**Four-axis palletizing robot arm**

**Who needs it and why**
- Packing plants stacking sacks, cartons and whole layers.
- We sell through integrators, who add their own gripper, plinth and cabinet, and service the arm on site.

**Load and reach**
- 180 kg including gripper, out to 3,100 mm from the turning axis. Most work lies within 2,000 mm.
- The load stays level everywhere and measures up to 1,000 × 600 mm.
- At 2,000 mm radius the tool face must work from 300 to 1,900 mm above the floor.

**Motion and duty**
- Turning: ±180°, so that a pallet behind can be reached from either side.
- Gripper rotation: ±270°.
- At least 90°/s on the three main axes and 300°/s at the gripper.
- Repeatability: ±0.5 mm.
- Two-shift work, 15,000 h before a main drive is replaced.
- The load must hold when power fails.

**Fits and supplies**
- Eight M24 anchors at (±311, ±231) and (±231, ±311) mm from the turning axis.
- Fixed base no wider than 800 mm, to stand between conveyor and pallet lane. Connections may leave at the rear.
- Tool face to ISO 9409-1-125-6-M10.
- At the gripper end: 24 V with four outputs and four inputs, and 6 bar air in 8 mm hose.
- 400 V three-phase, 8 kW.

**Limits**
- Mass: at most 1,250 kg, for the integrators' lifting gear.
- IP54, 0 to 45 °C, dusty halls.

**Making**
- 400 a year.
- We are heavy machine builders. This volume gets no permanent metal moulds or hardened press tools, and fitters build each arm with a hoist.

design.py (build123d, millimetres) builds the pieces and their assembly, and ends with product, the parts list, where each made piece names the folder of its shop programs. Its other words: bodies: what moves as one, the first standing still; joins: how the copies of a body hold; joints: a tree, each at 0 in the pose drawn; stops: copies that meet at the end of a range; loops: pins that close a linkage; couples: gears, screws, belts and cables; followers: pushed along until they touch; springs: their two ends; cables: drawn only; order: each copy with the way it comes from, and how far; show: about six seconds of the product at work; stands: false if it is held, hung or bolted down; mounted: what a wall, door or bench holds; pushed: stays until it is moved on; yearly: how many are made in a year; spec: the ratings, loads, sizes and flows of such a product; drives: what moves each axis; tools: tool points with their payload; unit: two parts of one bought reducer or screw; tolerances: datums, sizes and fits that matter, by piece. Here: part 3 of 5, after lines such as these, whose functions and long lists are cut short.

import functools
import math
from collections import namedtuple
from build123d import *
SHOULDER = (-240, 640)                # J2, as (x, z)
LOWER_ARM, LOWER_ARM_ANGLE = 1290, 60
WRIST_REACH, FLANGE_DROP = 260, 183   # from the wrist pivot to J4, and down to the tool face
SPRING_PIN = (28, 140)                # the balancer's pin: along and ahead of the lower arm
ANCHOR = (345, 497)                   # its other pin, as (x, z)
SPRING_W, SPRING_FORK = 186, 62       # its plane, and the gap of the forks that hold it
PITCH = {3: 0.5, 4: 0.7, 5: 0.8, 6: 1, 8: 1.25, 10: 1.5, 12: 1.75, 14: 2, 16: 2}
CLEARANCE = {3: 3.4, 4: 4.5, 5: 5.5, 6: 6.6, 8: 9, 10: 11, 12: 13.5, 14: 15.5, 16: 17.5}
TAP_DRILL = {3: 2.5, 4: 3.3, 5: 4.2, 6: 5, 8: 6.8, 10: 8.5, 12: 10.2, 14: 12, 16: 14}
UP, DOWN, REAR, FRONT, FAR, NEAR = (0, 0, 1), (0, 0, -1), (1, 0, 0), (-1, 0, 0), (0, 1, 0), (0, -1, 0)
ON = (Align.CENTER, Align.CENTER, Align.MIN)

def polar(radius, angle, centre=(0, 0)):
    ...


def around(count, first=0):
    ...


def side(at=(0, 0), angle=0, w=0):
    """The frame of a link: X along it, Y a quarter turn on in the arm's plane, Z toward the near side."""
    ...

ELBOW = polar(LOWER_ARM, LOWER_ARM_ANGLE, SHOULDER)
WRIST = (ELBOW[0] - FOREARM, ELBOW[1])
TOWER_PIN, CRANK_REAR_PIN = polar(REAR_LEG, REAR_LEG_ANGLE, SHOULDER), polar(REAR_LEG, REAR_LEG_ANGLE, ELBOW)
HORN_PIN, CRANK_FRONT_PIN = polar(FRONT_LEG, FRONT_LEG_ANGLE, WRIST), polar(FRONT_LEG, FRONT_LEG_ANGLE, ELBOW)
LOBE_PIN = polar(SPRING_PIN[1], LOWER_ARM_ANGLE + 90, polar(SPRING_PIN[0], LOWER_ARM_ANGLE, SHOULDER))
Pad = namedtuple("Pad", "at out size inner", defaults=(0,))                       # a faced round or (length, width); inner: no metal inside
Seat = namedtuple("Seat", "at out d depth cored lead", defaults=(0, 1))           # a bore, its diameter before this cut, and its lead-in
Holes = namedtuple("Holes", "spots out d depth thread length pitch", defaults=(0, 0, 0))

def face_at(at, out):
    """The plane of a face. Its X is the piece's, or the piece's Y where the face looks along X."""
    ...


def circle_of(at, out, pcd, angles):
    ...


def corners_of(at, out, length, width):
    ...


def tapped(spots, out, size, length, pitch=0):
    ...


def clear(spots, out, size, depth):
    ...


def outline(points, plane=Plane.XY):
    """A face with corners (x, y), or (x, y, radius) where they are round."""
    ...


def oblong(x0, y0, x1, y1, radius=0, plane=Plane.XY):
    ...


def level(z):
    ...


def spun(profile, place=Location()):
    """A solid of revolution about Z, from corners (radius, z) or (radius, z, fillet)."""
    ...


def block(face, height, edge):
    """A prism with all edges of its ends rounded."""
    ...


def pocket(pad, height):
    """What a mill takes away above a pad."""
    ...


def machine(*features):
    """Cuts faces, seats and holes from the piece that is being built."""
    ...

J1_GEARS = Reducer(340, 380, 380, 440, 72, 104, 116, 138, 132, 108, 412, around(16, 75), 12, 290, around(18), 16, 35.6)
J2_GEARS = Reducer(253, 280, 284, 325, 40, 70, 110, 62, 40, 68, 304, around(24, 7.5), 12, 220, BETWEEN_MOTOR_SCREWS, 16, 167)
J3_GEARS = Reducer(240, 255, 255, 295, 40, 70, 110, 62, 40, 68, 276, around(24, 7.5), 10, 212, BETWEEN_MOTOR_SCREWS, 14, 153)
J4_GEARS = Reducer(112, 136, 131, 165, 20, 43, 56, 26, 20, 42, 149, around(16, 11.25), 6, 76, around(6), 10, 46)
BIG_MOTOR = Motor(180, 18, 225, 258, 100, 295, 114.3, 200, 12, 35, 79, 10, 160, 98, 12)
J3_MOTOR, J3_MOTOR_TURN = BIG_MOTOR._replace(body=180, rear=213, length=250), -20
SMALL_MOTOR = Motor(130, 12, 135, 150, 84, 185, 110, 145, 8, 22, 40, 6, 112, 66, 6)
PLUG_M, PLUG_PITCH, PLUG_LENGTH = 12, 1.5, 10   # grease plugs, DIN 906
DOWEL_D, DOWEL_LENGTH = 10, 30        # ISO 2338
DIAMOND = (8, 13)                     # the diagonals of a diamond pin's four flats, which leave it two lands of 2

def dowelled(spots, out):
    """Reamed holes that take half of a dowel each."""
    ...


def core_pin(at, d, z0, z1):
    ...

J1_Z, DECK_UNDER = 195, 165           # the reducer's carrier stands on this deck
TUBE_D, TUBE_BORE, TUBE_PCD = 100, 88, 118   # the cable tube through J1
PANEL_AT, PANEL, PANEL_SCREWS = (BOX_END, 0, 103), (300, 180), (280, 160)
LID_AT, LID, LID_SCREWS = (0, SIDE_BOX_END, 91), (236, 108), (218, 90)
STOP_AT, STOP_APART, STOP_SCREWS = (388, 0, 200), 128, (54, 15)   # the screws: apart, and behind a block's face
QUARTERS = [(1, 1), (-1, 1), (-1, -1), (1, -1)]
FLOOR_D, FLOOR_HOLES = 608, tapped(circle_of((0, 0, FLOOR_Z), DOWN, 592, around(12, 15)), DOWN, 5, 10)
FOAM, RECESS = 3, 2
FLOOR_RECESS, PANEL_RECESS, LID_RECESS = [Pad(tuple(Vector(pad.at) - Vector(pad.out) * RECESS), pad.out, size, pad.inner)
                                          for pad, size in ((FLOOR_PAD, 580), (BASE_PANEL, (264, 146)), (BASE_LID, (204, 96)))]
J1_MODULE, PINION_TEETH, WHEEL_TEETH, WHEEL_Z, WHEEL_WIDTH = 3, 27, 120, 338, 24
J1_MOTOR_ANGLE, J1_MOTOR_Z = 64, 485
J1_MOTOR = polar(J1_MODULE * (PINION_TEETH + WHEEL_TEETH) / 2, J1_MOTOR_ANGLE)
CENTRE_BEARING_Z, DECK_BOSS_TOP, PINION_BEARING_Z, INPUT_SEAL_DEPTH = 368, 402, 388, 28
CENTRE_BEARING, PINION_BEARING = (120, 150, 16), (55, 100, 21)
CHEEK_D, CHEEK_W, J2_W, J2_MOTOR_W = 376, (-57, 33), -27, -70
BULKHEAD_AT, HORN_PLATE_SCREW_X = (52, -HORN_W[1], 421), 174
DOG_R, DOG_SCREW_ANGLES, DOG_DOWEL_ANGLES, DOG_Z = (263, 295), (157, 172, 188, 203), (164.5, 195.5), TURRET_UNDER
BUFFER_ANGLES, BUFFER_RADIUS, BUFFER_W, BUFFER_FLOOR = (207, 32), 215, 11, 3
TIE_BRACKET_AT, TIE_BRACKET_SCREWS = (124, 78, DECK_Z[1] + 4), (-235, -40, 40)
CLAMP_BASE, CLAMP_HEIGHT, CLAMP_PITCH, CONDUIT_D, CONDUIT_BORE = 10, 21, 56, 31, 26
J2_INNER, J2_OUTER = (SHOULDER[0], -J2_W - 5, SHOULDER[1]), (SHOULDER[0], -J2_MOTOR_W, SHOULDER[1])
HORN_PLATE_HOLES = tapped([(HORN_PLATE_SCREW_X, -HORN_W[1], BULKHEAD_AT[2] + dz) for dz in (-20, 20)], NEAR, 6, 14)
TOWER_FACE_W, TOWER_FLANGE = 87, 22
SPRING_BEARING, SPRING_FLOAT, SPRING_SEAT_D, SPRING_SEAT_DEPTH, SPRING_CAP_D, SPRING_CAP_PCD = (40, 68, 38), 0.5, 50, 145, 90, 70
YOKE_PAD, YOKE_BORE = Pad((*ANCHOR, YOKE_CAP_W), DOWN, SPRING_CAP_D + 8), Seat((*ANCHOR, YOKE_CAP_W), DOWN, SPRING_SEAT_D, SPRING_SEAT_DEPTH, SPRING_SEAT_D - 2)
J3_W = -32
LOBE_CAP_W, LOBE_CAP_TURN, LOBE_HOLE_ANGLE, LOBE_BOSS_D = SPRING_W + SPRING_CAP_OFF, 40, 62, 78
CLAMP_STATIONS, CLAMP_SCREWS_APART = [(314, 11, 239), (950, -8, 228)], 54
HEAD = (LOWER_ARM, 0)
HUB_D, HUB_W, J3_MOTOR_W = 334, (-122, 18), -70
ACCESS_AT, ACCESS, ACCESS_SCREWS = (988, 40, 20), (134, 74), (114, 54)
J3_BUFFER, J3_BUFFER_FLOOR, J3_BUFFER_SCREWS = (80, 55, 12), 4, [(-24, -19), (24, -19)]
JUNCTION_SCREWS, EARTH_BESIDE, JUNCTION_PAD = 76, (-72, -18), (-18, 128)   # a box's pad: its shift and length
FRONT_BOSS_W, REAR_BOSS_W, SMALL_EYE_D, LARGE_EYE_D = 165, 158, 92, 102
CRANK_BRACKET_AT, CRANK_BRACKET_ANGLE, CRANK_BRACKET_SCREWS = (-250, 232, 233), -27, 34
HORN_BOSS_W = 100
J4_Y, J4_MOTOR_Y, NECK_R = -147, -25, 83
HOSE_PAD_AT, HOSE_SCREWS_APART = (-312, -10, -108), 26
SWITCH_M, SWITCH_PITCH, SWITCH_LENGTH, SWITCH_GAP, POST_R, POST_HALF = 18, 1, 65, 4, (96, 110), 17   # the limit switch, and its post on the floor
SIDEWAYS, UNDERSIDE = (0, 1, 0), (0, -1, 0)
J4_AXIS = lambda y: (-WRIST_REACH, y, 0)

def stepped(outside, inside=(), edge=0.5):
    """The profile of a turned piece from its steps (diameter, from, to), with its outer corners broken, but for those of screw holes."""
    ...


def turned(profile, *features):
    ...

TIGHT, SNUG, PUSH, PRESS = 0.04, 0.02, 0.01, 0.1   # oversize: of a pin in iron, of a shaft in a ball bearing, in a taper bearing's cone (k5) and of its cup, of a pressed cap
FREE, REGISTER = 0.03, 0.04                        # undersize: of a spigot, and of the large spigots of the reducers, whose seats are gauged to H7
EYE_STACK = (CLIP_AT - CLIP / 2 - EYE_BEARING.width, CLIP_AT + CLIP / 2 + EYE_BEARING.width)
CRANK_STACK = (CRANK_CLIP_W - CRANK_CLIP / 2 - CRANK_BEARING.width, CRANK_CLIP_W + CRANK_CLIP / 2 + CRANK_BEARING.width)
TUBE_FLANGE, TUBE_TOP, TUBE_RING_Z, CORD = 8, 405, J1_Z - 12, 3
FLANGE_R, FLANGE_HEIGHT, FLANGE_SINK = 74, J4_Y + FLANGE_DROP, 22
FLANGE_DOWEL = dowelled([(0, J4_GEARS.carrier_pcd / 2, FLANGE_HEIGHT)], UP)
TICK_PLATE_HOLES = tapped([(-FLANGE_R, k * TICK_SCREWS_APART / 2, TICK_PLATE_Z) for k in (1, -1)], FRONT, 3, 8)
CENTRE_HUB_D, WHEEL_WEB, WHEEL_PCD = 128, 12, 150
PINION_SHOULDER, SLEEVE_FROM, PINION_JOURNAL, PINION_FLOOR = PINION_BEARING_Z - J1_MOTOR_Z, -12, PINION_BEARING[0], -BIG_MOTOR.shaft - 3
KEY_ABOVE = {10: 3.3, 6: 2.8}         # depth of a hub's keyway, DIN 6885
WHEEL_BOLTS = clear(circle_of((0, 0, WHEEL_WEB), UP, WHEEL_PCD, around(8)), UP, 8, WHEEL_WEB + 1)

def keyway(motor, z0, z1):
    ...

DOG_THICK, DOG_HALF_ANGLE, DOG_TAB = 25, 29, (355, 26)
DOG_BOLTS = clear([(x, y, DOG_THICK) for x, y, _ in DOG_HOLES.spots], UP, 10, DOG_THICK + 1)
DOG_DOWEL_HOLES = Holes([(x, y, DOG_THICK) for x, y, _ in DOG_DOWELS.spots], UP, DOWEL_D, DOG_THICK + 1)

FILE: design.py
# At J1's peak torque the dog presses with 23 kN: 380 MPa in its tab, 210 in the finger, 510 in the bar. A buffer takes 100 J, ten times what the loaded arm has at the 250 mm/s
# of teaching. Beyond that the soft finger and the tough bar bend at about 60 kN, which the tab bears, and take some 1.5 kJ (51 deg/s at full reach, drive included); they are then replaced.
# A safety-rated speed limit must therefore hold J1 to 40 deg/s at both ends, which brings 0.9 kJ; where the slowing must begin is still open.
STOP_LENGTH, STOP_HEIGHT, STOP_SINK, STOP_CHEEK = 84, 44, 15, 16
STOP_BLOCK = [(0, 0), (46, 0), (46, 4), (30, STOP_HEIGHT), (0, STOP_HEIGHT)]   # as (y, z), from the face that the finger meets
# The bar bears over 146 at least, and the dog pushes 87 off its axis: it would lock only at a friction of 0.84
STOP_BAR_D, STOP_BAR, STOP_BAR_Z, STOP_BUFFER_THICK = 28, 212, 22, 12
STOP_SINKS = [Seat((k * STOP_SCREWS[0] / 2, STOP_SCREWS[1], STOP_HEIGHT), UP, 24, STOP_SINK, CLEARANCE[14], 0) for k in (1, -1)]
STOP_BOLTS = clear([sink.at for sink in STOP_SINKS], UP, 14, STOP_HEIGHT + 1)
STOP_GUIDE = Seat((0, 0, STOP_BAR_Z), NEAR, STOP_BAR_D + 0.4, STOP_BLOCK[3][0] + 3, 22)
STOP_GAP = Pad((0, STOP_BLOCK[3][0] + 25, 0), UP, (STOP_LENGTH - 2 * STOP_CHEEK, 48))
FINGER_HUB, FINGER_NOSE, NOSE_FROM = 44, 22, 44
FINGER = [(-38, 0.5, 3), (38, 0.5, 3), (38, NOSE_FROM - 3, 4), (6, 54, 20), (-24, 94, 6), (-62, 94, 4), (-62, 64, 8), (-38, 36, 12)]
FINGER_BORE = Seat((0, STOP_BAR_Z, FINGER_HUB / 2), UP, STOP_BAR_D - FREE - TIGHT, FINGER_HUB + 1, 22)   # pressed on the f7 bar
FINGER_FLANKS = [Pad((-15, NOSE_FROM + 32, k * FINGER_NOSE / 2), (0, 0, k), (124, 64)) for k in (-1, 1)]
FINGER_TRAVEL = (STOP_APART - FINGER_HUB) / 2 - STOP_BUFFER_THICK
FINGER_LEFT = (DOG_TAB[1] + FINGER_NOSE) / 2   # where the dog leaves it, after J1 has been to the end of its range
# J4 is at zero when the ticks of the block on the reducer and of the plate on the flange line up.
ZERO_X, ZERO_WIDTH, ZERO_HEIGHT, ZERO_LIP, ZERO_TICK = -84, 42, 10, (5, 16), (1.5, 0.5)   # about the axis of J4; the lip hides the screws
ZERO_STEP = Pad((ZERO_X + ZERO_LIP[0] + 15, 0, ZERO_HEIGHT), UP, (30, 70))
TICK_PLATE_X, TICK_PLATE = -82, (32, 14)
TICK_PLATE_BOLTS = clear([(TICK_PLATE_X, y, TICK_PLATE[1] / 2) for _, y, _ in TICK_PLATE_HOLES.spots], FRONT, 3, 11)
ZERO_SCREWS = J4_GEARS.case_screws[7:9]
ZERO_BOLTS = clear([(*polar(J4_GEARS.case_pcd / 2, a), ZERO_HEIGHT) for a in ZERO_SCREWS], UP, 6, ZERO_HEIGHT + 1)


def dog_outline():
    with BuildSketch() as dog:
        Circle(DOG_R[1])
        Circle(DOG_R[0], mode=Mode.SUBTRACT)
        add(outline([(0, 0), polar(400, 180 - DOG_HALF_ANGLE), polar(400, 180 + DOG_HALF_ANGLE)]), mode=Mode.INTERSECT)
        add(oblong(-DOG_TAB[0], -DOG_TAB[1] / 2, -DOG_R[1] + 10, DOG_TAB[1] / 2))
        fillet(dog.vertices(), 3)
    return dog.face()


def make_j1_dog():
    with BuildPart() as dog:
        extrude(dog_outline(), DOG_THICK, dir=UP)
        machine(DOG_BOLTS, DOG_DOWEL_HOLES)
    return dog.part


def make_stop_block():
    with BuildPart() as stop:
        extrude(outline(STOP_BLOCK, Plane.YZ), STOP_LENGTH / 2, both=True)
        add(pocket(STOP_GAP, STOP_HEIGHT), mode=Mode.SUBTRACT)
        machine(*STOP_SINKS, STOP_BOLTS, STOP_GUIDE)
    return stop.part


def make_stop_finger():
    with BuildPart() as finger:
        extrude(outline(FINGER), FINGER_HUB / 2, both=True)
        add([pocket(flank_pad, FINGER_HUB) for flank_pad in FINGER_FLANKS], mode=Mode.SUBTRACT)
        machine(FINGER_BORE)
    return finger.part


def mark_outline(x, width, hollow):
    """A block whose front lies at x, and whose back is hollowed to a radius about J4."""
    with BuildSketch() as mark:
        add(oblong(x, -width / 2, -60, width / 2))
        Circle(hollow, mode=Mode.SUBTRACT)
    return mark.face()


def zero_outline():
    return mark_outline(ZERO_X, ZERO_WIDTH, J4_GEARS.body / 2 + 0.3)


def tick_plate_outline():
    return mark_outline(TICK_PLATE_X, TICK_PLATE[0], FLANGE_R)


def make_zero_block():
    with BuildPart() as mark:
        extrude(zero_outline(), ZERO_LIP[1], dir=UP)
        with Locations((ZERO_X, 0, 0)):
            Box(2 * ZERO_TICK[1], ZERO_TICK[0], ZERO_LIP[1], align=ON, mode=Mode.SUBTRACT)
        machine(ZERO_STEP, ZERO_BOLTS)
    return mark.part


def make_tick_plate():
    with BuildPart() as mark:
        extrude(tick_plate_outline(), TICK_PLATE[1], dir=UP)
        with Locations((TICK_PLATE_X, 0, 0)):
            Box(2 * ZERO_TICK[1], ZERO_TICK[0], TICK_PLATE[1], align=ON, mode=Mode.SUBTRACT)
        machine(TICK_PLATE_BOLTS)
    return mark.part


# ---------------------------------------------------------------- sheet: outline, thickness, cut holes (x, y, d), windows, drilled or tapped holes
Sheet = namedtuple("Sheet", "corners thick holes windows taps", defaults=((), (), ()))
GASKET, GASKET_SQUEEZED = 2, 1.7        # under the sockets
SOCKET_AT, SOCKET_SCREWS, SOCKET_WINDOW = [(-51, 40), (-51, -40)], (130, 32), (112, 35)   # heavy connectors, size 24 B
EARTH_AT, AIR_AT, AIR_M = (70, -40), (80, 35), 14
EARTH_SEAL, AIR_SEAL, EARTH_LOCK, BOND_LOCK = (8.1, 14, 1), (14.1, 22, 1.5), (8.4, 15, 0.8), (6.4, 11, 0.7)   # washers, as (bore, outside, width)
BOARD, BOARD_RADIUS, BOARD_SCREWS, BOARD_HOLE, BOARD_PLUG, BOARD_THICK, STANDOFF = (150, 62), 3, (140, 52), 3.2, (58, 0), 1.6, 10
HOLDERS, HOLDER_PEGS, PEG_HOLE = (12, -12), [(-2.75, -6), (-49.23, 6)], 2.64   # AA holders, Keystone 2460
TAIL_ANGLE, TAIL_CLAMP = 200, 58


def frame_of(size, radius, at=(0, 0)):
    return [(at[0] + i * size[0] / 2, at[1] + j * size[1] / 2, radius) for i, j in QUARTERS]


def screw_holes(size, m):
    return [(x, y, CLEARANCE[m]) for x, y, _ in frame_of(size, 0)]


def taps(spots, thick, m):
    return Holes([(x, y, thick) for x, y, *_ in spots], UP, TAP_DRILL[m], thick + 4 * PITCH[m], m, thick + 2 * PITCH[m], PITCH[m])


PANEL_BOLTS = [*screw_holes(PANEL_SCREWS, 6), *[(0, k * PANEL_SCREWS[1] / 2, CLEARANCE[6]) for k in (1, -1)]]
CONNECTOR_PLATE = Sheet(frame_of(PANEL, 8), 4, [*PANEL_BOLTS, (*AIR_AT, AIR_M + 0.5)], [frame_of(SOCKET_WINDOW, 3, at) for at in SOCKET_AT],
                        [taps([p for at in SOCKET_AT for p in frame_of(SOCKET_SCREWS, 0, at)], 4, 4), taps([EARTH_AT], 4, 8)])
PANEL_GASKET = Sheet(frame_of([size - 1 for size in PANEL_RECESS.size], 10), FOAM, (), [frame_of((244, 125), 4)])
LID_THICK, STANDOFF_D = 4, 4.2
BATTERY_LID = Sheet(frame_of(LID, 8), LID_THICK, screw_holes(LID_SCREWS, 6), (), [Holes(corners_of((0, 0, LID_THICK), UP, *BOARD_SCREWS), UP, STANDOFF_D, LID_THICK + 2)])
LID_GASKET = Sheet(frame_of([size - 1 for size in LID_RECESS.size], 10), FOAM, (), [frame_of((185, 77), 10)])
FLOOR_COVER = Sheet(frame_of((FLOOR_D, FLOOR_D), FLOOR_D / 2 - 1), 3, [(x, y, CLEARANCE[5]) for x, y, _ in FLOOR_HOLES.spots])
FLOOR_GASKET = Sheet(frame_of([FLOOR_RECESS.size - 1] * 2, FLOOR_RECESS.size / 2 - 1), FOAM, (), [frame_of((564, 564), 281.5)])
ACCESS_COVER = Sheet(frame_of(ACCESS, 6), 3, screw_holes(ACCESS_SCREWS, 5))
STOP_BUFFER = Sheet(frame_of((76, 2 * STOP_BAR_Z - 2), 4), STOP_BUFFER_THICK, [(0, 0, STOP_BAR_D + 1)])   # rubber of 90 Shore A, bonded to its block
TAIL = polar(TAIL_CLAMP, TAIL_ANGLE)
TIE_NOTCHES = [p for x in (40, 68) for p in ((x, -18), (x, -14), (x + 6, -14), (x + 6, -18))]
ARM_BRACKET = Sheet([polar(37, TAIL_ANGLE + 90, polar(100, TAIL_ANGLE)) + (4,), (0, -40, 20), (16, -38, 6), (16, -18, 3), *TIE_NOTCHES, (84, -18, 3), (84, 18, 3), *[(x, -y) for x, y in TIE_NOTCHES[::-1]],
                     (16, 18, 3), (16, 38, 6), (-8, 40, 20), polar(37, TAIL_ANGLE - 90, polar(100, TAIL_ANGLE)) + (4,)], 6,
                    [(0, k * CLAMP_SCREWS_APART / 2, CLEARANCE[8]) for k in (1, -1)], (), [taps([polar(k * CLAMP_PITCH / 2, TAIL_ANGLE + 90, TAIL) for k in (1, -1)], 6, 5)])
BULKHEAD_SCREWS = [(56, 22), (56, -22)]
HORN_PLATE = Sheet(frame_of((166, 70), 5, (55, 0)), 6, [(0, 0, 48), *[(x - BULKHEAD_AT[0], z - BULKHEAD_AT[2], CLEARANCE[6]) for x, _, z in HORN_PLATE_HOLES.spots]], (), [taps(BULKHEAD_SCREWS, 6, 5)])

# Bent brackets: the flat, and the y at which its far part turns a right angle up (1) or down (-1).
Bent = namedtuple("Bent", "flat line way")
BRACKET, BEND_R, BEND_K = 3, 3, 0.38
BEND_RUN = math.pi / 2 * (BEND_R + BEND_K * BRACKET)
CRANK_BEND = 60
CRANK_CLAMP, CRANK_CLAMP_TURN = (20, CRANK_BEND + BEND_RUN + 35), -25
CRANK_BRACKET = Bent(Sheet([(-32, -16, 5), (32, -16, 5), (44, 36, 10), (44, 132, 5), (-8, 132, 5), (-8, 36, 10), (-32, 14, 8)], BRACKET,
                           [(k * CRANK_BRACKET_SCREWS / 2, 0, CLEARANCE[8]) for k in (1, -1)]
                           + [(*polar(k * CLAMP_PITCH / 2, 90 + CRANK_CLAMP_TURN, CRANK_CLAMP), CLEARANCE[5]) for k in (1, -1)]), CRANK_BEND, -1)
LEAD_HOLE = (-150, 88, 50)            # the tie bracket bridges the cable tube, and holds the leads of J1 and J2 in a grommet
TIE_BRACKET = Bent(Sheet([(55, -12, 8), (55, 66, 8), (-75, 66, 10), (-115, 124, 10), (-185, 124, 10), (-255, 50, 10), (-255, -12, 8), (-215, -12, 8), (-215, 30, 4), (-55, 30, 4), (-55, -12, 8)], BRACKET,
                         [*[(x, 0, CLEARANCE[6]) for x in TIE_BRACKET_SCREWS], *[(x, 54, 6) for x in (-40, -24, -8, 8, 24, 40)], LEAD_HOLE]), 14, 1)
STRIP = [p for y in (-22, -64, -104) for p in ((-61, y), (-64, y), (-64, y - 4), (-61, y - 4))]
HOSE_FITTINGS = [(-56, 46), (-56, 76)]
HOSE_BRACKET = Bent(Sheet([(26, -17, 3), (26, 36, 3), (-26, 36, 3), (-26, 104, 4), (-82, 104, 4), *[(-143 - x, y) for x, y in STRIP], (-82, -116, 3), (-61, -116, 3), *STRIP[::-1], (-61, -17, 2)], BRACKET,
                          [*[(k * HOSE_SCREWS_APART / 2, 0, CLEARANCE[6]) for k in (1, -1)], *[(*at, AIR_M + 0.5) for at in HOSE_FITTINGS]]), 18, -1)


def blank(sheet):
    """The flat as the laser or the die cuts it."""
    with BuildSketch() as flat:
        add(outline(sheet.corners))
        for x, y, d in sheet.holes:
            with Locations((x, y)):
                Circle(d / 2, mode=Mode.SUBTRACT)
        for window in sheet.windows:
            add(outline(window), mode=Mode.SUBTRACT)
    return flat.face()


def cut_sheet(sheet):
    with BuildPart() as piece:
        extrude(blank(sheet), sheet.thick, dir=UP)
        machine(*sheet.taps)
    return piece.part


def folded(bent):
    """Where the part of the flat beyond the bend comes to lie."""
    centre = BRACKET + BEND_R if bent.way > 0 else -BEND_R
    return Pos(0, bent.line, centre) * Rot(90 * bent.way, 0, 0) * Pos(0, -bent.line - BEND_RUN, -centre)


def bent_sheet(bent):
    flat = cut_sheet(bent.flat)
    foot = flat & Pos(0, bent.line - 100) * Box(1000, 200, 20)
    flange = flat.split(Plane((0, bent.line + BEND_RUN, 0), z_dir=FAR), Keep.TOP)
    with BuildPart() as piece:
        add(foot)
        revolve(foot.faces().group_by(Axis.Y)[-1], Axis((0, bent.line, BRACKET + BEND_R if bent.way > 0 else -BEND_R), (bent.way, 0, 0)), 90)
        add(folded(bent) * flange)
    return piece.part


def make_connector_plate():
    return cut_sheet(CONNECTOR_PLATE)


def make_connector_gasket():
    return cut_sheet(PANEL_GASKET)


def make_battery_lid():
    return cut_sheet(BATTERY_LID)


def make_lid_gasket():
    return cut_sheet(LID_GASKET)


def make_floor_cover():
    return cut_sheet(FLOOR_COVER)


def make_floor_gasket():
    return cut_sheet(FLOOR_GASKET)


def make_access_cover():
    return cut_sheet(ACCESS_COVER)


def make_stop_buffer():
    return cut_sheet(STOP_BUFFER)


def make_arm_bracket():
    return cut_sheet(ARM_BRACKET)


def make_horn_plate():
    return cut_sheet(HORN_PLATE)


def make_crank_bracket():
    return bent_sheet(CRANK_BRACKET)


def make_tie_bracket():
    return bent_sheet(TIE_BRACKET)


def make_hose_bracket():
    return bent_sheet(HOSE_BRACKET)


def make_battery_board():
    pegs = [(x, row + y, PEG_HOLE) for row in HOLDERS for x, y in HOLDER_PEGS]
    return cut_sheet(Sheet(frame_of(BOARD, BOARD_RADIUS), BOARD_THICK, frame_of(BOARD_SCREWS, BOARD_HOLE) + pegs))


# ---------------------------------------------------------------- bought: standard parts
HEAD_OF = {3: (5.5, 2.5), 4: (7, 3), 5: (8.5, 4), 6: (10, 5), 8: (13, 6), 10: (16, 8), 12: (18, 10), 14: (21, 12), 16: (24, 14)}


def hexagon(across, z0, z1):
    return Solid.extrude(outline([polar(across / math.sqrt(3), a) for a in around(6)], level(z0)), (0, 0, z1 - z0))


@functools.cache
def make_screw(size, length):
    """ISO 4762."""
    head, key = HEAD_OF[size]
    with BuildPart() as screw:
        add(spun([(0, -length), (size / 2 - 0.5, -length), (size / 2, 0.5 - length), (size / 2, 0), (head / 2, 0), (head / 2, 0.9 * size), (head / 2 - 0.1 * size, size), (0, size)]))
        add(hexagon(key, 0.45 * size, size), mode=Mode.SUBTRACT)
    return screw.part


@functools.cache
def make_ring(bore, outer, width):
    return turned([(bore / 2, 0), (outer / 2, 0), (outer / 2, width), (bore / 2, width)] if bore else stepped([(outer, 0, width)], edge=1))


@functools.cache
def make_o_ring(bore):
    with BuildPart() as ring:
        Torus((bore + CORD) / 2, CORD / 2)
    return ring.part


@functools.cache
def make_lip_seal(shaft, outer, width):
    r, big = shaft / 2, outer / 2 + 0.15
    return turned([(big, 0), (big, width), (big - 1.5, width), (big - 1.5, 2), (r + 3, 2), (r + 2.5, width - 1), (r, width - 1), (r, width - 2.5), (r + 1, 0)])


def raceway(bearing):
    section = (bearing.outer - bearing.d) / 2
    return (bearing.outer / 2 - 0.17 * section, 0.22 * bearing.width), (bearing.outer / 2 - 0.42 * section, bearing.width)


@functools.cache
def make_cone(bearing):
    """Inner ring with its rollers; the back face is z = 0."""
    (r0, z0), (r1, z1), r = *raceway(bearing), bearing.d / 2
    return turned([(r, 0), (r + 6, 0), (r + 6, 2), (r0 - 0.04, z0), (r1 - 0.04 + (r0 - r1) / (z1 - z0), z1 - 1), (r + 3.5, z1 - 1), (r + 3.5, z1), (r, z1)])


@functools.cache
def make_cup(bearing):
    wide, narrow = raceway(bearing)
    return turned([wide, ((bearing.outer + PUSH) / 2, wide[1]), ((bearing.outer + PUSH) / 2, bearing.width), narrow])

@functools.cache
def make_ball_ring(bore, outer, width, inner):
    """One ring of a ball bearing; the inner one has the balls."""
    middle, ball = (bore + outer) / 4, (outer - bore) / 7
    with BuildPart() as ring:
        add(make_ring(bore, 2 * middle - ball, width) if inner else make_ring(2 * middle + ball, outer + SNUG / 2, width))
        with Locations((0, 0, width / 2)):
            Torus(middle, ball if inner else ball + 0.03, mode=Mode.ADD if inner else Mode.SUBTRACT)
    return ring.part


@functools.cache
def make_circlip(groove, bore, thick):
    with BuildPart() as clip:
        add(make_ring(bore, groove, thick))
        extrude(oblong(0, -7, groove, 7), thick, mode=Mode.SUBTRACT)
    return clip.part


def make_grease_plug():
    with BuildPart() as plug:
        add(core_pin((0, 0), PLUG_M, -PLUG_LENGTH, 0))
        add(hexagon(6, -5, 0), mode=Mode.SUBTRACT)
    return plug.part


def make_core_plug(hole):
    r = hole / 2 + 0.6
    return turned([(0, 0), (r, 0), (r, 5), (r - 1.5, 6), (r - 4, 6), (r - 4, 2.5), (0, 2.5)])


def make_buffer():
    return turned([(3.3, 0), (19, 0), (19, 20, 4), (5.5, 20), (5.5, BUFFER_FLOOR), (3.3, BUFFER_FLOOR)])


def make_j3_buffer():
    length, width, thick = J3_BUFFER
    with BuildPart() as pad:
        extrude(oblong(-length / 2, -width / 2, length / 2, width / 2, 2), thick)
        add([core_pin(at, d, z, thick) for at in J3_BUFFER_SCREWS for d, z in ((CLEARANCE[6], 0), (11, J3_BUFFER_FLOOR))], mode=Mode.SUBTRACT)
    return pad.part


def make_dowel():
    return turned(stepped([(DOWEL_D, 0, DOWEL_LENGTH)], edge=1))


def make_diamond_pin():
    """Its shank is pressed in, and its head is relieved along X."""
    with BuildPart() as pin:
        with BuildSketch(level(DOWEL_LENGTH / 2)):
            Circle((DOWEL_D - SNUG) / 2)
            Polygon(*[polar(size / 2, a) for size, a in zip(2 * DIAMOND, around(4))], mode=Mode.INTERSECT)
        extrude(amount=DOWEL_LENGTH / 2)
        Cylinder((DOWEL_D + SNUG) / 2, DOWEL_LENGTH / 2, align=ON)
        revolve(outline(stepped([(DOWEL_D + SNUG, 0, DOWEL_LENGTH)], edge=1), Plane.XZ), Axis.Z, mode=Mode.INTERSECT)
    return pin.part


def key_span(motor):
    return 16 - motor.shaft if motor.key > 6 else 4 - motor.shaft, SLEEVE_FROM - 4


@functools.cache
def make_key(motor):
    z0, z1 = key_span(motor)
    high = 8 if motor.key > 6 else 6
    with BuildPart() as key:
        extrude(oblong(-motor.key / 2, z0, motor.key / 2, z1, motor.key / 2 - 0.01, Plane.YZ.offset(motor.shaft_d / 2 + KEY_ABOVE[motor.key] - 0.3 - high)), high)
    return key.part


# ---------------------------------------------------------------- bought: servo motors, with their insides
Plug = namedtuple("Plug", "thread pitch d high outlet")   # its lead leaves toward +X
M23, M40, SOCKET_HIGH = Plug(23, 1, 28, 60, (16, 0, 46)), Plug(40, 1.5, 50, 80, (28, 0, 56)), 16


def motor_rooms(motor):
    """From and to, along the shaft: stator, rear bearing, brake, encoder."""
    return [(round(a * motor.length), round(b * motor.length)) for a, b in ((0.15, 0.55), (0.59, 0.65), (0.65, 0.78), (0.85, 0.95))]


def motor_sockets(motor):
    """Where the power socket and the encoder socket stand."""
    return [face_at((motor.frame / 2 - 2, 0, motor.body - motor_plugs(motor)[0].d / 2 - 6), REAR).location,
            Rot(0, 0, 180 if motor is SMALL_MOTOR else 0) * face_at((motor.cap_d / 2, 0, motor.length - 19), REAR).location]


def motor_plugs(motor):
    return M23 if motor is SMALL_MOTOR else M40, M23


def motor_bearings(motor):
    """Place, outside and width of the front and the rear bearing."""
    rear = motor_rooms(motor)[1]
    return [(z, round(2.05 * motor.shaft_d), rear[1] - rear[0]) for z in (4, rear[0])]


@functools.cache
def make_motor_frame(motor):
    half, (stator, rear, brake, encoder) = motor.frame / 2, motor_rooms(motor)
    with BuildPart() as frame:
        with BuildSketch():
            Rectangle(motor.frame, motor.frame)
            Circle(0.645 * motor.frame, mode=Mode.INTERSECT)
            with PolarLocations(motor.pcd / 2, 4, 45):
                Circle(CLEARANCE[motor.m] / 2, mode=Mode.SUBTRACT)
        extrude(amount=motor.flange)
        for inward, relief, z0, z1 in ((2, 0.21, motor.flange, motor.body), (4, 0.24, motor.body, motor.rear)):
            with BuildSketch(level(z0)):
                Rectangle(motor.frame - 2 * inward, motor.frame - 2 * inward)
                with GridLocations(motor.frame - 4, motor.frame - 4, 2, 2):
                    RectangleRounded(2 * relief * motor.frame, 2 * relief * motor.frame, (0.13 if inward == 2 else 0.02) * motor.frame, mode=Mode.SUBTRACT)
            extrude(amount=z1 - z0)
        add(spun([(0, -3), (motor.spigot / 2 - FREE / 2, -3), (motor.spigot / 2 - FREE / 2, 1), (motor.cap_d / 2, 1), (motor.cap_d / 2, motor.length, 5), (0, motor.length)]))
        for socket, plug in zip(motor_sockets(motor), motor_plugs(motor)):
            r = plug.thread / 2
            add(socket * spun([(0, -4), (r + 2, -4), (r + 2, 2), (r, 2), (r, SOCKET_HIGH), (0, SOCKET_HIGH)]))
        (front_z, seat, width), _ = motor_bearings(motor)
        rooms = [(motor.shaft_d + 0.1, -4, front_z), (seat, front_z, front_z + width), (motor.stator, front_z + width, rear[0]), (seat, *rear), (0.8 * motor.stator, brake[0], brake[1] + 1),
                 (motor.shaft_d, brake[1] + 1, encoder[0]), (0.8 * motor.cap_d, encoder[0], encoder[1] + 3)]
        add([core_pin((0, 0), *room) for room in rooms], mode=Mode.SUBTRACT)
    return frame.part


@functools.cache
def make_motor_stator(motor):
    (z0, z1), inner, outer = motor_rooms(motor)[0], motor.rotor / 2 + 1, motor.stator / 2
    return turned([(inner, z0), (inner + 4, z0), (inner + 4, z0 - 7, 3), (outer - 8, z0 - 7, 3), (outer - 8, z0), (outer, z0), (outer, z1), (outer - 8, z1), (outer - 8, z1 + 6, 3),
                   (inner + 4, z1 + 6, 3), (inner + 4, z1), (inner, z1)])


def shaft_tip(motor):
    return tapped([(0, 0, -motor.shaft)], DOWN, motor.tip_m, 2.5 * motor.tip_m)


@functools.cache
def make_motor_rotor(motor):
    (z0, z1), rear, _, encoder = motor_rooms(motor)
    (front_z, _, width), _ = motor_bearings(motor)
    d = motor.shaft_d - FREE
    with BuildPart() as rotor:
        revolve(outline(stepped([(d, -motor.shaft, front_z + width), (d + 6, front_z + width, z0), (motor.rotor, z0, z1), (d + 6, z1, rear[0]), (d, rear[0], rear[1]), (motor.shaft_d / 2, rear[1], encoder[1])]), Plane.XZ), Axis.Z)
        add(make_key(motor), mode=Mode.SUBTRACT)
        machine(shaft_tip(motor))
    return rotor.part


def make_motor_bearing(motor):
    _, outer, width = motor_bearings(motor)[0]
    return make_ring(motor.shaft_d + 0.03, outer, width)


@functools.cache
def make_motor_brake(motor):
    (z0, z1), bore, outer = motor_rooms(motor)[2], motor.shaft_d / 4 + 0.5, 0.4 * motor.stator
    return turned([(motor.shaft_d, z0), (outer, z0), (outer, z0 + 5), (outer - 6, z0 + 5), (outer - 6, z0 + 10), (outer, z0 + 10), (outer, z1), (bore, z1), (bore, z0 + 2), (motor.shaft_d, z0 + 2)])


@functools.cache
def make_motor_encoder(motor):
    z0, z1 = motor_rooms(motor)[3]
    return turned(stepped([(0.8 * motor.cap_d, z0, z0 + 4), (0.6 * motor.cap_d, z0 + 4, z1 + 2)], [(motor.shaft_d / 2 + 0.2, z0, z1 + 0.5), (0, z1 + 0.5, z1 + 2)]))


def make_motor_plug(size):
    """An angled plug with its coupling nut."""
    with BuildPart() as plug:
        revolve(outline(stepped([(size.d, 2, 18), (size.d - 3, 18, size.high)], [(size.thread, 2, SOCKET_HIGH), (0, SOCKET_HIGH, size.high)], edge=1), Plane.XZ), Axis.Z)
        add(Solid.make_cylinder(size.d // 3, size.outlet[0], Plane((0, 0, size.outlet[2]), z_dir=REAR)))
    return plug.part


# ---------------------------------------------------------------- bought: cycloidal reducers; teeth, discs and pins are inside
CASE_RING_Z, FACE_GROOVE = 7, (4, 2.4)
PLANET = {J1_GEARS: 16, J2_GEARS: 16, J3_GEARS: 16, J4_GEARS: 9}


def carrier_threads(gears):
    return tapped(circle_of((0, 0, 0), UP, gears.carrier_pcd, gears.carrier_screws), DOWN, gears.carrier_m, 2 * gears.carrier_m)


def case_bolts(gears):
    return clear(circle_of((0, 0, gears.z_flange), UP, gears.case_pcd, gears.case_screws), DOWN, gears.case_m, gears.z_seat - gears.z_flange + 1)


def main_bearings(gears, play):
    """The line between carrier and case, with the two angular-contact races."""
    r, end = gears.carrier / 2 + play, gears.z_end
    step = 0.1 * end
    return [(r, 0.3 * end), (r - step, 0.3 * end + step), (r - step, 0.8 * end - step), (r - step / 2, 0.8 * end - step / 2), (r - step / 2, end)]


def face_ring(gears):
    return gears.carrier_pcd - gears.carrier_m - 18


def disc_room(gears):
    return 0.42 * gears.z_end, 0.68 * gears.z_end


def through_discs(gears, play):
    """The three crankshafts, and the three posts that join the carrier's flanges."""
    radius = (gears.sun + gears.planet) / 2 + 0.3
    return [core_pin(polar(radius * reach, a), gears.planet * size + play, *disc_room(gears)) for reach, size, first in ((1, 0.5, 0), (1.3, 0.7, 60)) for a in around(3, first)]


@functools.cache
def make_cycloid_discs(gears):
    """The two discs inside the pin ring, without their lobes. They ride on the crankshafts, and go round with the carrier."""
    (z0, z1), r, bore = disc_room(gears), main_bearings(gears, -0.5)[1][0], gears.bore / 2
    middle = (z0 + z1) / 2
    with BuildPart() as discs:
        add(spun([(bore, z0 + 1), (r, z0 + 1), (r, z1 - 1), (bore, z1 - 1), (bore, middle + 0.5), (r - 12, middle + 0.5), (r - 12, middle - 0.5), (bore, middle - 0.5)]))
        add(through_discs(gears, 0.1), mode=Mode.SUBTRACT)
    return discs.part


def make_open_carrier(gears):
    with BuildPart() as carrier:
        add(make_reducer_carrier(gears))
        add(core_pin((0, 0), gears.flange, *disc_room(gears)), mode=Mode.SUBTRACT)
        add(through_discs(gears, 0))
    return carrier.part


@functools.cache
def make_reducer_case(gears):
    spigot, groove = (gears.spigot - REGISTER) / 2, gears.z_seat + CASE_RING_Z
    with BuildPart() as case:
        revolve(outline([(gears.carrier / 2 + 0.04, 6), (gears.body / 2, 6), (gears.body / 2, gears.z_flange), (gears.flange / 2, gears.z_flange), (gears.flange / 2, gears.z_seat), (spigot, gears.z_seat),
                         (spigot, groove - 2), (gears.spigot / 2 - 2.5, groove - 2), (gears.spigot / 2 - 2.5, groove + 2), (spigot, groove + 2), (spigot, gears.z_end - 1), (spigot - 1, gears.z_end),
                         *main_bearings(gears, 0.04)[::-1]], Plane.XZ), Axis.Z)
        extrude([Face(Wire.make_circle(CLEARANCE[gears.case_m] / 2, Plane(spot))) for spot in case_bolts(gears).spots], gears.z_seat - gears.z_flange, dir=UP, mode=Mode.SUBTRACT)
    return case.part


@functools.cache
def make_reducer_carrier(gears):
    r, bore = (gears.carrier - REGISTER) / 2, gears.bore / 2
    with BuildPart() as carrier:
        revolve(outline([(bore, 0), (r - 1, 0), (r, 1), (r, 7), ((gears.carrier - FREE) / 2, 7.5), *main_bearings(gears, -FREE / 2), (bore, gears.z_end)], Plane.XZ), Axis.Z)
        with PolarLocations((gears.sun + gears.planet) / 2 + 0.3, 3):
            with Locations((0, 0, gears.z_end)):
                Cylinder(gears.planet / 4, 2, align=ON)
            with Locations((0, 0, gears.z_end + 2)):
                Cylinder(gears.planet / 2, PLANET[gears], align=ON)
        revolve(oblong(face_ring(gears) / 2, 0, face_ring(gears) / 2 + FACE_GROOVE[0], FACE_GROOVE[1], plane=Plane.XZ), Axis.Z, mode=Mode.SUBTRACT)
        machine(carrier_threads(gears))
        if gears is J4_GEARS:
            machine(dowelled([(*FLANGE_DOWEL.spots[0][:2], 0)], DOWN))
    return carrier.part


INPUT_SLEEVE = {BIG_MOTOR: 55, SMALL_MOTOR: 35}
INPUT_SINK = {BIG_MOTOR: -158, SMALL_MOTOR: -58}


@functools.cache
def make_input_gear(motor):
    """In the motor's frame."""
    sun, z0, z1 = (J2_GEARS.sun, -172, -148) if motor is BIG_MOTOR else (J4_GEARS.sun, -65, -54)
    neck = -motor.shaft - 12
    with BuildPart() as gear:
        revolve(outline(stepped([(sun, z0, z1), (sun - 4, z1, neck), (INPUT_SLEEVE[motor], neck, SLEEVE_FROM)],
                                [(HEAD_OF[motor.tip_m][0] + 2, z0, INPUT_SINK[motor]), (CLEARANCE[motor.tip_m], INPUT_SINK[motor], -motor.shaft), (motor.shaft_d, -motor.shaft, SLEEVE_FROM)]), Plane.XZ), Axis.Z)
        add(keyway(motor, key_span(motor)[0] - 1, SLEEVE_FROM), mode=Mode.SUBTRACT)
    return gear.part


CENTRE_GEAR_THREADS = Holes([(x, y, WHEEL_Z) for x, y, _ in WHEEL_BOLTS.spots], UP, 8, 9, 8, 8, PITCH[8])


def make_centre_gear():
    top = J1_Z + J1_GEARS.z_end
    return turned(stepped([(J1_GEARS.bore - 0.08, top - 30, top - 6), (J1_GEARS.sun, top - 6, WHEEL_Z - 8), (172, WHEEL_Z - 8, WHEEL_Z), (CENTRE_HUB_D - FREE, WHEEL_Z, CENTRE_BEARING_Z),
                           (CENTRE_BEARING[0] + SNUG, CENTRE_BEARING_Z, CENTRE_BEARING_Z + 15)], [(TUBE_D + 4, top - 30, CENTRE_BEARING_Z + 15)]), CENTRE_GEAR_THREADS)


# ---------------------------------------------------------------- bought: nitrogen balancer; X from the anchor to the lower arm's pin
SPRING_LENGTH = math.dist(ANCHOR, LOBE_PIN)
SPRING_ANGLE = math.degrees(math.atan2(LOBE_PIN[1] - ANCHOR[1], LOBE_PIN[0] - ANCHOR[0]))
# J2's range takes 119 of the 142 inward, and its buffer, squeezed right down, 133. The rod is thin and hollow, and the room round it holds gas too, which keeps the rise in force to a seventh.
# It is pinned in empty, and then charged at the valve in its collar, for 180 bar at its working temperature; it is bled there before a pin is drawn.
SPRING_D, SPRING_ROD_D, SPRING_BORE, SPRING_MOUTH, SPRING_COLLAR, SPRING_STROKE = 88, 45, 78, 318, 78, (-142, 18)
PISTON, SPRING_ROD_BORE, SPRING_GUIDE, SPRING_EYE_D, SPRING_NECK_D, VALVE_X = (498, 518), 37, 24, 86, 36, 72
ALONG_X = Rot(0, 90, 0)
# Each eye has a grease nipple over the groove of its bearing: the rod's looks to the rear, the tube's through the hole in the lower arm's front
NIPPLE_TURNS = {0: 180, SPRING_LENGTH: LOWER_ARM_ANGLE + LOBE_HOLE_ANGLE - SPRING_ANGLE}
NIPPLE_M, NIPPLE_SHANK = 6, 5.5
NIPPLE_HOLES = [tapped([(*polar(SPRING_EYE_D / 2, turn, (x, 0)), 0)], (*polar(1, turn), 0), NIPPLE_M, 8) for x, turn in NIPPLE_TURNS.items()]


def spring_eye(x):
    return Pos(x, 0, -SPRING_BEARING[2] / 2) * make_ring(SPRING_BEARING[1], SPRING_EYE_D, SPRING_BEARING[2])


def make_spring_tube():
    end, r, neck = SPRING_LENGTH, SPRING_D / 2, SPRING_NECK_D / 2
    gland, floor = PISTON[0] - SPRING_STROKE[1], PISTON[1] - SPRING_STROKE[0]
    with BuildPart() as tube:
        add(spun([(SPRING_ROD_D / 2 + 0.03, SPRING_MOUTH), (r + 1.5, SPRING_MOUTH, 1), (r + 1.5, SPRING_MOUTH + 10, 1), (r, SPRING_MOUTH + 10), (r, end - 58, 6), (neck, end - 58, 4), (neck, end - 36), (0, end - 36),
                  (0, floor), (SPRING_BORE / 2, floor), (SPRING_BORE / 2, gland), (32, gland), (32, gland - 8), (SPRING_BORE / 2, gland - 8), (SPRING_BORE / 2, SPRING_MOUTH + SPRING_GUIDE),
                  (SPRING_ROD_D / 2 + 0.03, SPRING_MOUTH + SPRING_GUIDE)], ALONG_X))
        add(spring_eye(end))
        machine(NIPPLE_HOLES[1])
    return tube.part


def make_spring_rod():
    r, neck, collar = SPRING_ROD_D / 2, SPRING_NECK_D / 2, 2 * VALVE_X - SPRING_COLLAR
    with BuildPart() as rod:
        add(spun([(0, 36), (neck, 36), (neck, collar, 4), (38, collar), (38, SPRING_COLLAR), (r, SPRING_COLLAR), (r, PISTON[0]), (SPRING_BORE / 2 - 0.03, PISTON[0]),
                  (SPRING_BORE / 2 - 0.03, PISTON[1]), (SPRING_ROD_BORE / 2, PISTON[1]), (SPRING_ROD_BORE / 2, SPRING_COLLAR + 10), (0, SPRING_COLLAR + 10)], ALONG_X))
        add(spring_eye(0))
        add(core_pin((PISTON[0] - 6, 0), 10, -r - 1, r + 1), mode=Mode.SUBTRACT)   # joins the two rooms
        add(spun([(2, 30), (4, 30), (4, 39), (0, 39), (0, 36), (2, 36)], face_at((VALVE_X, 0, 0), NEAR).location), mode=Mode.SUBTRACT)
        machine(NIPPLE_HOLES[0])
    return rod.part


def make_roller_ring(inner):
    """One ring of the balancer's bearing; the inner one has the two rows of rollers, and the outer one the rib between them and the grease groove."""
    bore, outer, width = SPRING_BEARING
    r, big, half, race, rib = bore / 2, (outer + SNUG) / 2, width / 2, outer / 2 - 4, outer / 2 - 6
    if inner:
        flank = [(r, half), (rib - 2, half), (rib - 2, half - 4), (race - 0.03, half - 4), (race - 0.03, 2.05), (rib - 2, 2.05)]
    else:
        flank = [(rib, 2), (race, 2), (race, half - 3.5), (rib - 1.9, half - 3.5), (rib - 1.9, half - 0.5), (big, half - 0.5), (big, 2), (big - 1, 2)]
    return turned([*flank, *[(x, -z) for x, z in flank[::-1]]])


def make_grease_nipple():
    with BuildPart() as nipple:
        add([core_pin((0, 0), NIPPLE_M, -NIPPLE_SHANK, 0), hexagon(7, 0, 3)])
        add(spun([(0, -NIPPLE_SHANK), (1, -NIPPLE_SHANK), (1, 1.5), (2.8, 3), (0, 3)]), mode=Mode.SUBTRACT)
    return nipple.part


def make_bellows():
    folds = 30
    outside = [(SPRING_D / 2 - 1 - 7 * (k % 2 == 0), (SPRING_MOUTH - SPRING_COLLAR) * k / folds) for k in range(folds + 1)]
    return turned([*outside, *[(r - 2, z) for r, z in outside[::-1]]])


# ---------------------------------------------------------------- bought: harness fittings
BULKHEAD_FLANGE, SOCKET_FLANGE = 6.5, 6
# The junction boxes. The conduit and every lead enter by a gland; those that end here are plugged into a terminal block, and the rest run on past it.
JUNCTION, JUNCTION_WALL, JUNCTION_FLOOR, JUNCTION_LID, TERMINALS = (140, 70, 54), 5, 2.5, 4, (-29, 6, 29, 26)
JUNCTION_LID_HOLES = tapped(corners_of((JUNCTION_PAD[0], 0, JUNCTION[2]), UP, JUNCTION[0] - 12, JUNCTION[1] - 12), UP, 4, 11)
Gland = namedtuple("Gland", "thread across high")
CONDUIT_GLAND, LARGE_GLAND, SMALL_GLAND, GLAND_PITCH, GLAND_SHANK = Gland(32, 38, 30), Gland(16, 19, 20), Gland(12, 15, 17), 1.5, 8
SWIVEL_FOOT, SWIVEL_BEND, SWIVEL_D, SWIVEL_TURN = 10, 42, 33, 45
SWIVEL_MOUTH = Location((SWIVEL_BEND, 0, SWIVEL_FOOT + SWIVEL_BEND), (0, 90, 0))
J3_POWER, J4_POWER, ENCODER_LEAD, SWITCH_LEAD, HOSE_D = 10, 8, 6, 4, 8


def entry(gland, out, along, z=28):
    """A threaded entry in the wall that looks this way."""
    x, y = (JUNCTION_PAD[0] + out[0] * JUNCTION[0] / 2, along) if out[0] else (along, out[1] * JUNCTION[1] / 2)
    return Holes([(x, y, z)], out, gland.thread, JUNCTION_WALL + 0.5, gland.thread, JUNCTION_WALL, GLAND_PITCH)


# In each box: conduit in and out, power and encoder of J3; conduit, power and encoder of J4, switch, two hoses and the tool socket
ENTRIES = [[entry(CONDUIT_GLAND, NEAR, 20), entry(CONDUIT_GLAND, FRONT, 0), entry(LARGE_GLAND, FAR, 12), entry(SMALL_GLAND, REAR, 13, 36)],
           [entry(CONDUIT_GLAND, REAR, 0), entry(LARGE_GLAND, NEAR, 0), entry(SMALL_GLAND, NEAR, -23), entry(SMALL_GLAND, NEAR, 23), entry(LARGE_GLAND, FRONT, -14, 24), entry(LARGE_GLAND, FRONT, 3, 41),
            entry(LARGE_GLAND, FAR, -50)]]


def make_conduit_clamp():
    """The conduit runs along X."""
    with BuildPart() as clamp:
        extrude(oblong(-14, -CLAMP_PITCH / 2 - 6, 14, CLAMP_PITCH / 2 + 6, 5), CLAMP_BASE)
        ribs = [(x, r) for x0, x1, r in ((-13, -8, 20.5), (-8, -3, 19), (-3, 3, 20.5), (3, 8, 19), (8, 13, 20.5)) for x in (x0, x1)]
        add(spun([(0, -13), *[(r, x) for x, r in ribs], (0, 13)], Pos(0, 0, CLAMP_HEIGHT) * ALONG_X))
        add(Solid.make_cylinder(CONDUIT_D / 2 + 0.5, 40, Plane((-20, 0, CLAMP_HEIGHT), z_dir=REAR)), mode=Mode.SUBTRACT)
        add([core_pin((0, k * CLAMP_PITCH / 2), CLEARANCE[5], 0, CLAMP_BASE) for k in (1, -1)], mode=Mode.SUBTRACT)
    return clamp.part


def box_plan(wall=0, z=0):
    return outline(frame_of([size - 2 * wall for size in JUNCTION[:2]], 7 - wall, (JUNCTION_PAD[0], 0)), level(z))


def make_junction_box(entries):
    with BuildPart() as box:
        extrude(box_plan(), JUNCTION[2])
        extrude(box_plan(JUNCTION_WALL, JUNCTION_FLOOR), JUNCTION[2], mode=Mode.SUBTRACT)
        add([core_pin(spot[:2], 10, 0, JUNCTION[2]) for spot in JUNCTION_LID_HOLES.spots])
        extrude(oblong(*TERMINALS, 2), JUNCTION[2] - 8)
        screws = [*[((k * JUNCTION_SCREWS / 2, 0), 5) for k in (1, -1)], ((EARTH_BESIDE[0], -EARTH_BESIDE[1]), 6)]
        add([core_pin(at, CLEARANCE[m], 0, JUNCTION_FLOOR) for at, m in screws], mode=Mode.SUBTRACT)
        add([face_at(hole.spots[0], hole.out).location * core_pin((0, 0), hole.d, -hole.depth, 1) for hole in entries], mode=Mode.SUBTRACT)
        machine(JUNCTION_LID_HOLES)
    return box.part


def make_junction_lid():
    with BuildPart() as lid:
        add(block(box_plan(), JUNCTION_LID, 1))
        add([core_pin(spot[:2], CLEARANCE[4], 0, JUNCTION_LID) for spot in JUNCTION_LID_HOLES.spots], mode=Mode.SUBTRACT)
    return lid.part


def make_gland(gland, grips):
    """It grips a lead of this diameter; the conduit's has a seat for its end."""
    r, bore = gland.across / 2 - 0.5, min(grips, CONDUIT_BORE)
    with BuildPart() as body:
        add([core_pin((0, 0), gland.thread, -GLAND_SHANK, 0), hexagon(gland.across, 0, 5), spun([(0, 5), (r, 5), (r, gland.high, 2), (0, gland.high)])])
        add([core_pin((0, 0), bore, -GLAND_SHANK, gland.high), core_pin((0, 0), grips, 6, gland.high)], mode=Mode.SUBTRACT)
    return body.part


def make_conduit_elbow():
    """A curved fitting that swivels on its nipple; the conduit leaves toward +X."""
    r, high = CONDUIT_GLAND.across / 2 - 0.5, CONDUIT_GLAND.high
    foot, bend = level(SWIVEL_FOOT), Axis((SWIVEL_BEND, 0, SWIVEL_FOOT), (0, 1, 0))
    with BuildPart() as elbow:
        add([core_pin((0, 0), CONDUIT_GLAND.thread, -GLAND_SHANK, 0), hexagon(CONDUIT_GLAND.across, 0, 5), core_pin((0, 0), SWIVEL_D, 5, SWIVEL_FOOT)])
        add(core_pin((0, 0), CONDUIT_BORE, -GLAND_SHANK, SWIVEL_FOOT), mode=Mode.SUBTRACT)
        with BuildSketch(foot):
            Circle(SWIVEL_D / 2)
            Circle(CONDUIT_BORE / 2, mode=Mode.SUBTRACT)
        revolve(axis=bend, revolution_arc=90)
        add(spun([(CONDUIT_BORE / 2, 0), (r, 0), (r, high, 2), (CONDUIT_D / 2, high), (CONDUIT_D / 2, 6), (CONDUIT_BORE / 2, 6)], SWIVEL_MOUTH))
    return elbow.part


def make_tool_socket():
    with BuildPart() as socket:
        add([core_pin((0, 0), LARGE_GLAND.thread, -GLAND_SHANK, 0), hexagon(22, 0, 5), core_pin((0, 0), 15, 5, 16)])
        add(core_pin((0, 0), 12, 8, 16), mode=Mode.SUBTRACT)
    return socket.part


def make_limit_switch():
    """Its face is z = 0."""
    return turned(stepped([(SWITCH_M - 1.5, 0, 8), (SWITCH_M, 8, SWITCH_LENGTH - 5), (SWITCH_M - 2, SWITCH_LENGTH - 5, SWITCH_LENGTH)]))


BULKHEAD_OUTLET, SOCKET_BACK = (-34, 0, 23), 16


def make_bulkhead_housing():
    with BuildPart() as housing:
        extrude(oblong(-21, -32, 64, 32, 4), BULKHEAD_FLANGE)
        add(block(oblong(-21, -73, 21, 73, 2), 43, 1))
        add(block(oblong(-8, -36, 34, 36, 2), 54, 1))
        add(Solid.make_cylinder(21, 16, Plane(BULKHEAD_OUTLET, z_dir=REAR)))
        add([core_pin(at, CLEARANCE[5], 0, BULKHEAD_FLANGE) for at in BULKHEAD_SCREWS], mode=Mode.SUBTRACT)
    return housing.part


def make_heavy_socket():
    with BuildPart() as socket:
        extrude(oblong(-70, -22, 70, 22, 3), SOCKET_FLANGE)
        extrude(oblong(-60, -21, 60, 21, 4), 29)
        add([block(outline([(k * 59, 24), (k * 66, 24), (k * 70, 51), (k * 66, 51), (k * 59, 34)], Plane.XZ.offset(-11)), 22, 1) for k in (1, -1)])   # locking levers
        extrude(oblong(-54, -16, 54, 16, 2), -SOCKET_BACK)
        extrude(oblong(-55, -16, 55, 16, 2, level(14)), 15, mode=Mode.SUBTRACT)
        add([core_pin(at[:2], CLEARANCE[4], 0, SOCKET_FLANGE) for at in frame_of(SOCKET_SCREWS, 0)], mode=Mode.SUBTRACT)
    return socket.part


def make_socket_gasket():
    return cut_sheet(Sheet(frame_of((140, 44), 3), GASKET, screw_holes(SOCKET_SCREWS, 4), [frame_of(SOCKET_WINDOW, 3)]))


AIR_SHANK, AIR_OUTLET = 14, (22, 0, 16)


def make_air_fitting():
    """A push-in bulkhead elbow; the hose leaves toward +X."""
    with BuildPart() as fitting:
        add([core_pin((0, 0), AIR_M, -AIR_SHANK, 26), hexagon(17, 0, 5)])
        add(Solid.make_cylinder(6.5, AIR_OUTLET[0], Plane((0, 0, AIR_OUTLET[2]), z_dir=REAR)))
    return fitting.part


def make_nut(size, across, height):
    with BuildPart() as nut:
        add(hexagon(across, 0, height))
        add(spun([(size / 2, 0), (across / 2, 0), (0.6 * across, 0.07 * across), (0.6 * across, height - 0.07 * across), (across / 2, height), (size / 2, height)]), mode=Mode.INTERSECT)
    return nut.part


LUG = 1.5


def lug_end(size):
    return 4 * size, 0, size / 2


def make_earth_lug(size):
    with BuildPart() as lug:
        extrude(oblong(-size, -size, 2.5 * size, size, size - 1), LUG)
        add(Solid.make_cylinder(size / 2, 2 * size, Plane(lug_end(size), z_dir=FRONT)))
        add(core_pin((0, 0), size + 0.4, 0, LUG), mode=Mode.SUBTRACT)
    return lug.part


STANDOFF_THREAD = Holes([(0, 0, STANDOFF)], UP, 3, 6, 3, 6, PITCH[3])


def make_standoff():
    return turned([(0, 0), (STANDOFF_D / 2, 0), (STANDOFF_D / 2, STANDOFF), (0, STANDOFF)], STANDOFF_THREAD)


# The leads in the tube, bundled about its axis: x, y and diameter. Those of the arm fill 52% of the conduit's bore, and each has the section of its branches together.
J1_POWER, J1_SIGNAL, J2_POWER, J2_SIGNAL, ARM_POWER, ARM_SIGNAL, AIR_HOSE = (1, 15, 14), (13, 15, 7), (-13, 7, 14), (-18, -5, 7), (-4, -7, 13), (9, -13, 11), (11, 1, HOSE_D)
GROMMET_Z, BUNDLE_D = (180, 200), 54


def make_grommet():
    """It keeps dust and spray out of the base. Its core holds the bundle and turns with it in the lip; they are drawn as one"""
    r, core, high = TUBE_BORE / 2 + 1, BUNDLE_D / 2, GROMMET_Z[1] - GROMMET_Z[0]
    with BuildPart() as grommet:
        revolve(outline([(0, 0), (core, 0), (core, high / 2 - 2), (r - 8, 0), (r, 0), (r, high), (r - 8, high), (core, high / 2 + 2), (core, high), (0, high)], Plane.XZ), Axis.Z)
        add([core_pin((x, y), d, 0, high) for x, y, d in (J1_POWER, J1_SIGNAL, J2_POWER, J2_SIGNAL, ARM_POWER, ARM_SIGNAL, AIR_HOSE)], mode=Mode.SUBTRACT)
    return grommet.part


def make_tube_liner():
    r = TUBE_BORE / 2
    return turned([(r - 4, -14), (r, -14), (r + 0.05, -12), (r + 0.05, 0), (r + 5, 0), (r + 5, 5, 2), (r - 4, 5, 5)])


# Where the leads of J1 and J2 pass the tie bracket, about the middle of its grommet
LEAD_SPOTS, LEAD_GROMMET = {J1_POWER: (9, -9), J1_SIGNAL: (11, 9), J2_POWER: (-9, -9), J2_SIGNAL: (-11, 9)}, 7

def make_lead_grommet():
    with BuildPart() as grommet:
        revolve(outline([(0, -LEAD_GROMMET), (LEAD_HOLE[2] / 2 - 1, -LEAD_GROMMET), (LEAD_HOLE[2] / 2 + 1, -2), (LEAD_HOLE[2] / 2 + 1, BRACKET), (29, BRACKET), (29, LEAD_GROMMET), (0, LEAD_GROMMET)], Plane.XZ), Axis.Z)
        add([core_pin(at, lead[2], -10, 10) for lead, at in LEAD_SPOTS.items()], mode=Mode.SUBTRACT)
    return grommet.part


def make_stop_bar():
    return turned(stepped([(STOP_BAR_D - FREE, 0, STOP_BAR)], edge=1.6))


# ---------------------------------------------------------------- where things stand
WORLD, UPRIGHT, FLIP = Location(), side(), Rot(180, 0, 0)
ARM, FORE, BELL = side(SHOULDER, LOWER_ARM_ANGLE), side(WRIST), side(ELBOW)
LINK, ROD, SPRING = side(TOWER_PIN, LOWER_ARM_ANGLE), side(HORN_PIN), side(ANCHOR, SPRING_ANGLE, SPRING_W)


def rise(z):
    return Pos(0, 0, z)


def on(frame, at, out):
    return frame * face_at(at, out).location


def heads(frame, holes, grip=0):
    """Where screws stand that go into these holes through so much metal."""
    return [on(frame, spot, holes.out) * rise(grip) for spot in holes.spots]


def point(frame, *at):
    return [round(v, 2) for v in (frame * Pos(*at)).position]


def way(frame, *along):
    return [round(v, 4) for v in (frame * Pos(*along)).position - frame.position]


J1_UNIT, J2_UNIT, J3_UNIT, J4_UNIT = rise(J1_Z), side(SHOULDER, 0, J2_W), side(ELBOW, 0, J3_W), on(FORE, J4_AXIS(J4_Y), SIDEWAYS)
UNITS = {"J1": (J1_GEARS, J1_UNIT), "J2": (J2_GEARS, J2_UNIT), "J3": (J3_GEARS, J3_UNIT), "J4": (J4_GEARS, J4_UNIT)}
MOTORS = [Location((*J1_MOTOR, J1_MOTOR_Z), (0, 0, 180)), on(WORLD, J2_OUTER, FAR), side(ELBOW, 180 + J3_MOTOR_TURN, J3_MOTOR_W) * FLIP]
MESH, J3_CARRIER = Rot(0, 0, J1_MOTOR_ANGLE), J3_UNIT * Rot(0, 0, J3_MOTOR_TURN)
ROTORS = [Pos(*J1_MOTOR, J1_MOTOR_Z) * MESH, *MOTORS[1:]]
J4_MOTOR = on(FORE, J4_AXIS(J4_MOTOR_Y), SIDEWAYS)
PLUG_SIZES = [size for motor in (BIG_MOTOR, BIG_MOTOR, J3_MOTOR, SMALL_MOTOR) for size in motor_plugs(motor)]
PLUG_COPIES = [f"{'Power' if size is M40 else 'Motor'} plug-{PLUG_SIZES[:k + 1].count(size)}" for k, size in enumerate(PLUG_SIZES)]
PLUGS = [frame * socket * Rot(0, 0, turn) for frame, motor, turns in zip([*MOTORS, J4_MOTOR], [BIG_MOTOR, BIG_MOTOR, J3_MOTOR, SMALL_MOTOR], [(-90, 0), (0, 0), (180, 0), (0, -90)])
         for socket, turn in zip(motor_sockets(motor), turns)]
TOOL = on(FORE, J4_AXIS(-FLANGE_DROP), SIDEWAYS)
PIVOTS = [side(TOWER_PIN, 0, TOWER_FACE_W), side(CRANK_REAR_PIN, 0, REAR_BOSS_W) * FLIP, side(CRANK_FRONT_PIN, 0, FRONT_BOSS_W) * FLIP, side(HORN_PIN, 0, HORN_BOSS_W)]
EYE_RACES = [pivot * race for pivot in PIVOTS for race in (rise(EYE_STACK[0]), rise(EYE_STACK[1]) * FLIP)]
CRANK_RACES = [BELL * rise(CRANK_STACK[0]), BELL * rise(CRANK_STACK[1]) * FLIP]
ELBOW_AXLE, FORK_SIDES = ARM * Pos(*HEAD), [FORE, FORE * FLIP]
SPRING_ENDS = [on(UPRIGHT, YOKE_PAD.at, DOWN), on(ARM, (*SPRING_PIN, LOBE_CAP_W), UP) * Rot(0, 0, LOBE_CAP_TURN)]
SPRING_EYES, NIPPLES = [SPRING * Pos(x, 0) for x in NIPPLE_TURNS], [heads(SPRING, holes)[0] for holes in NIPPLE_HOLES]
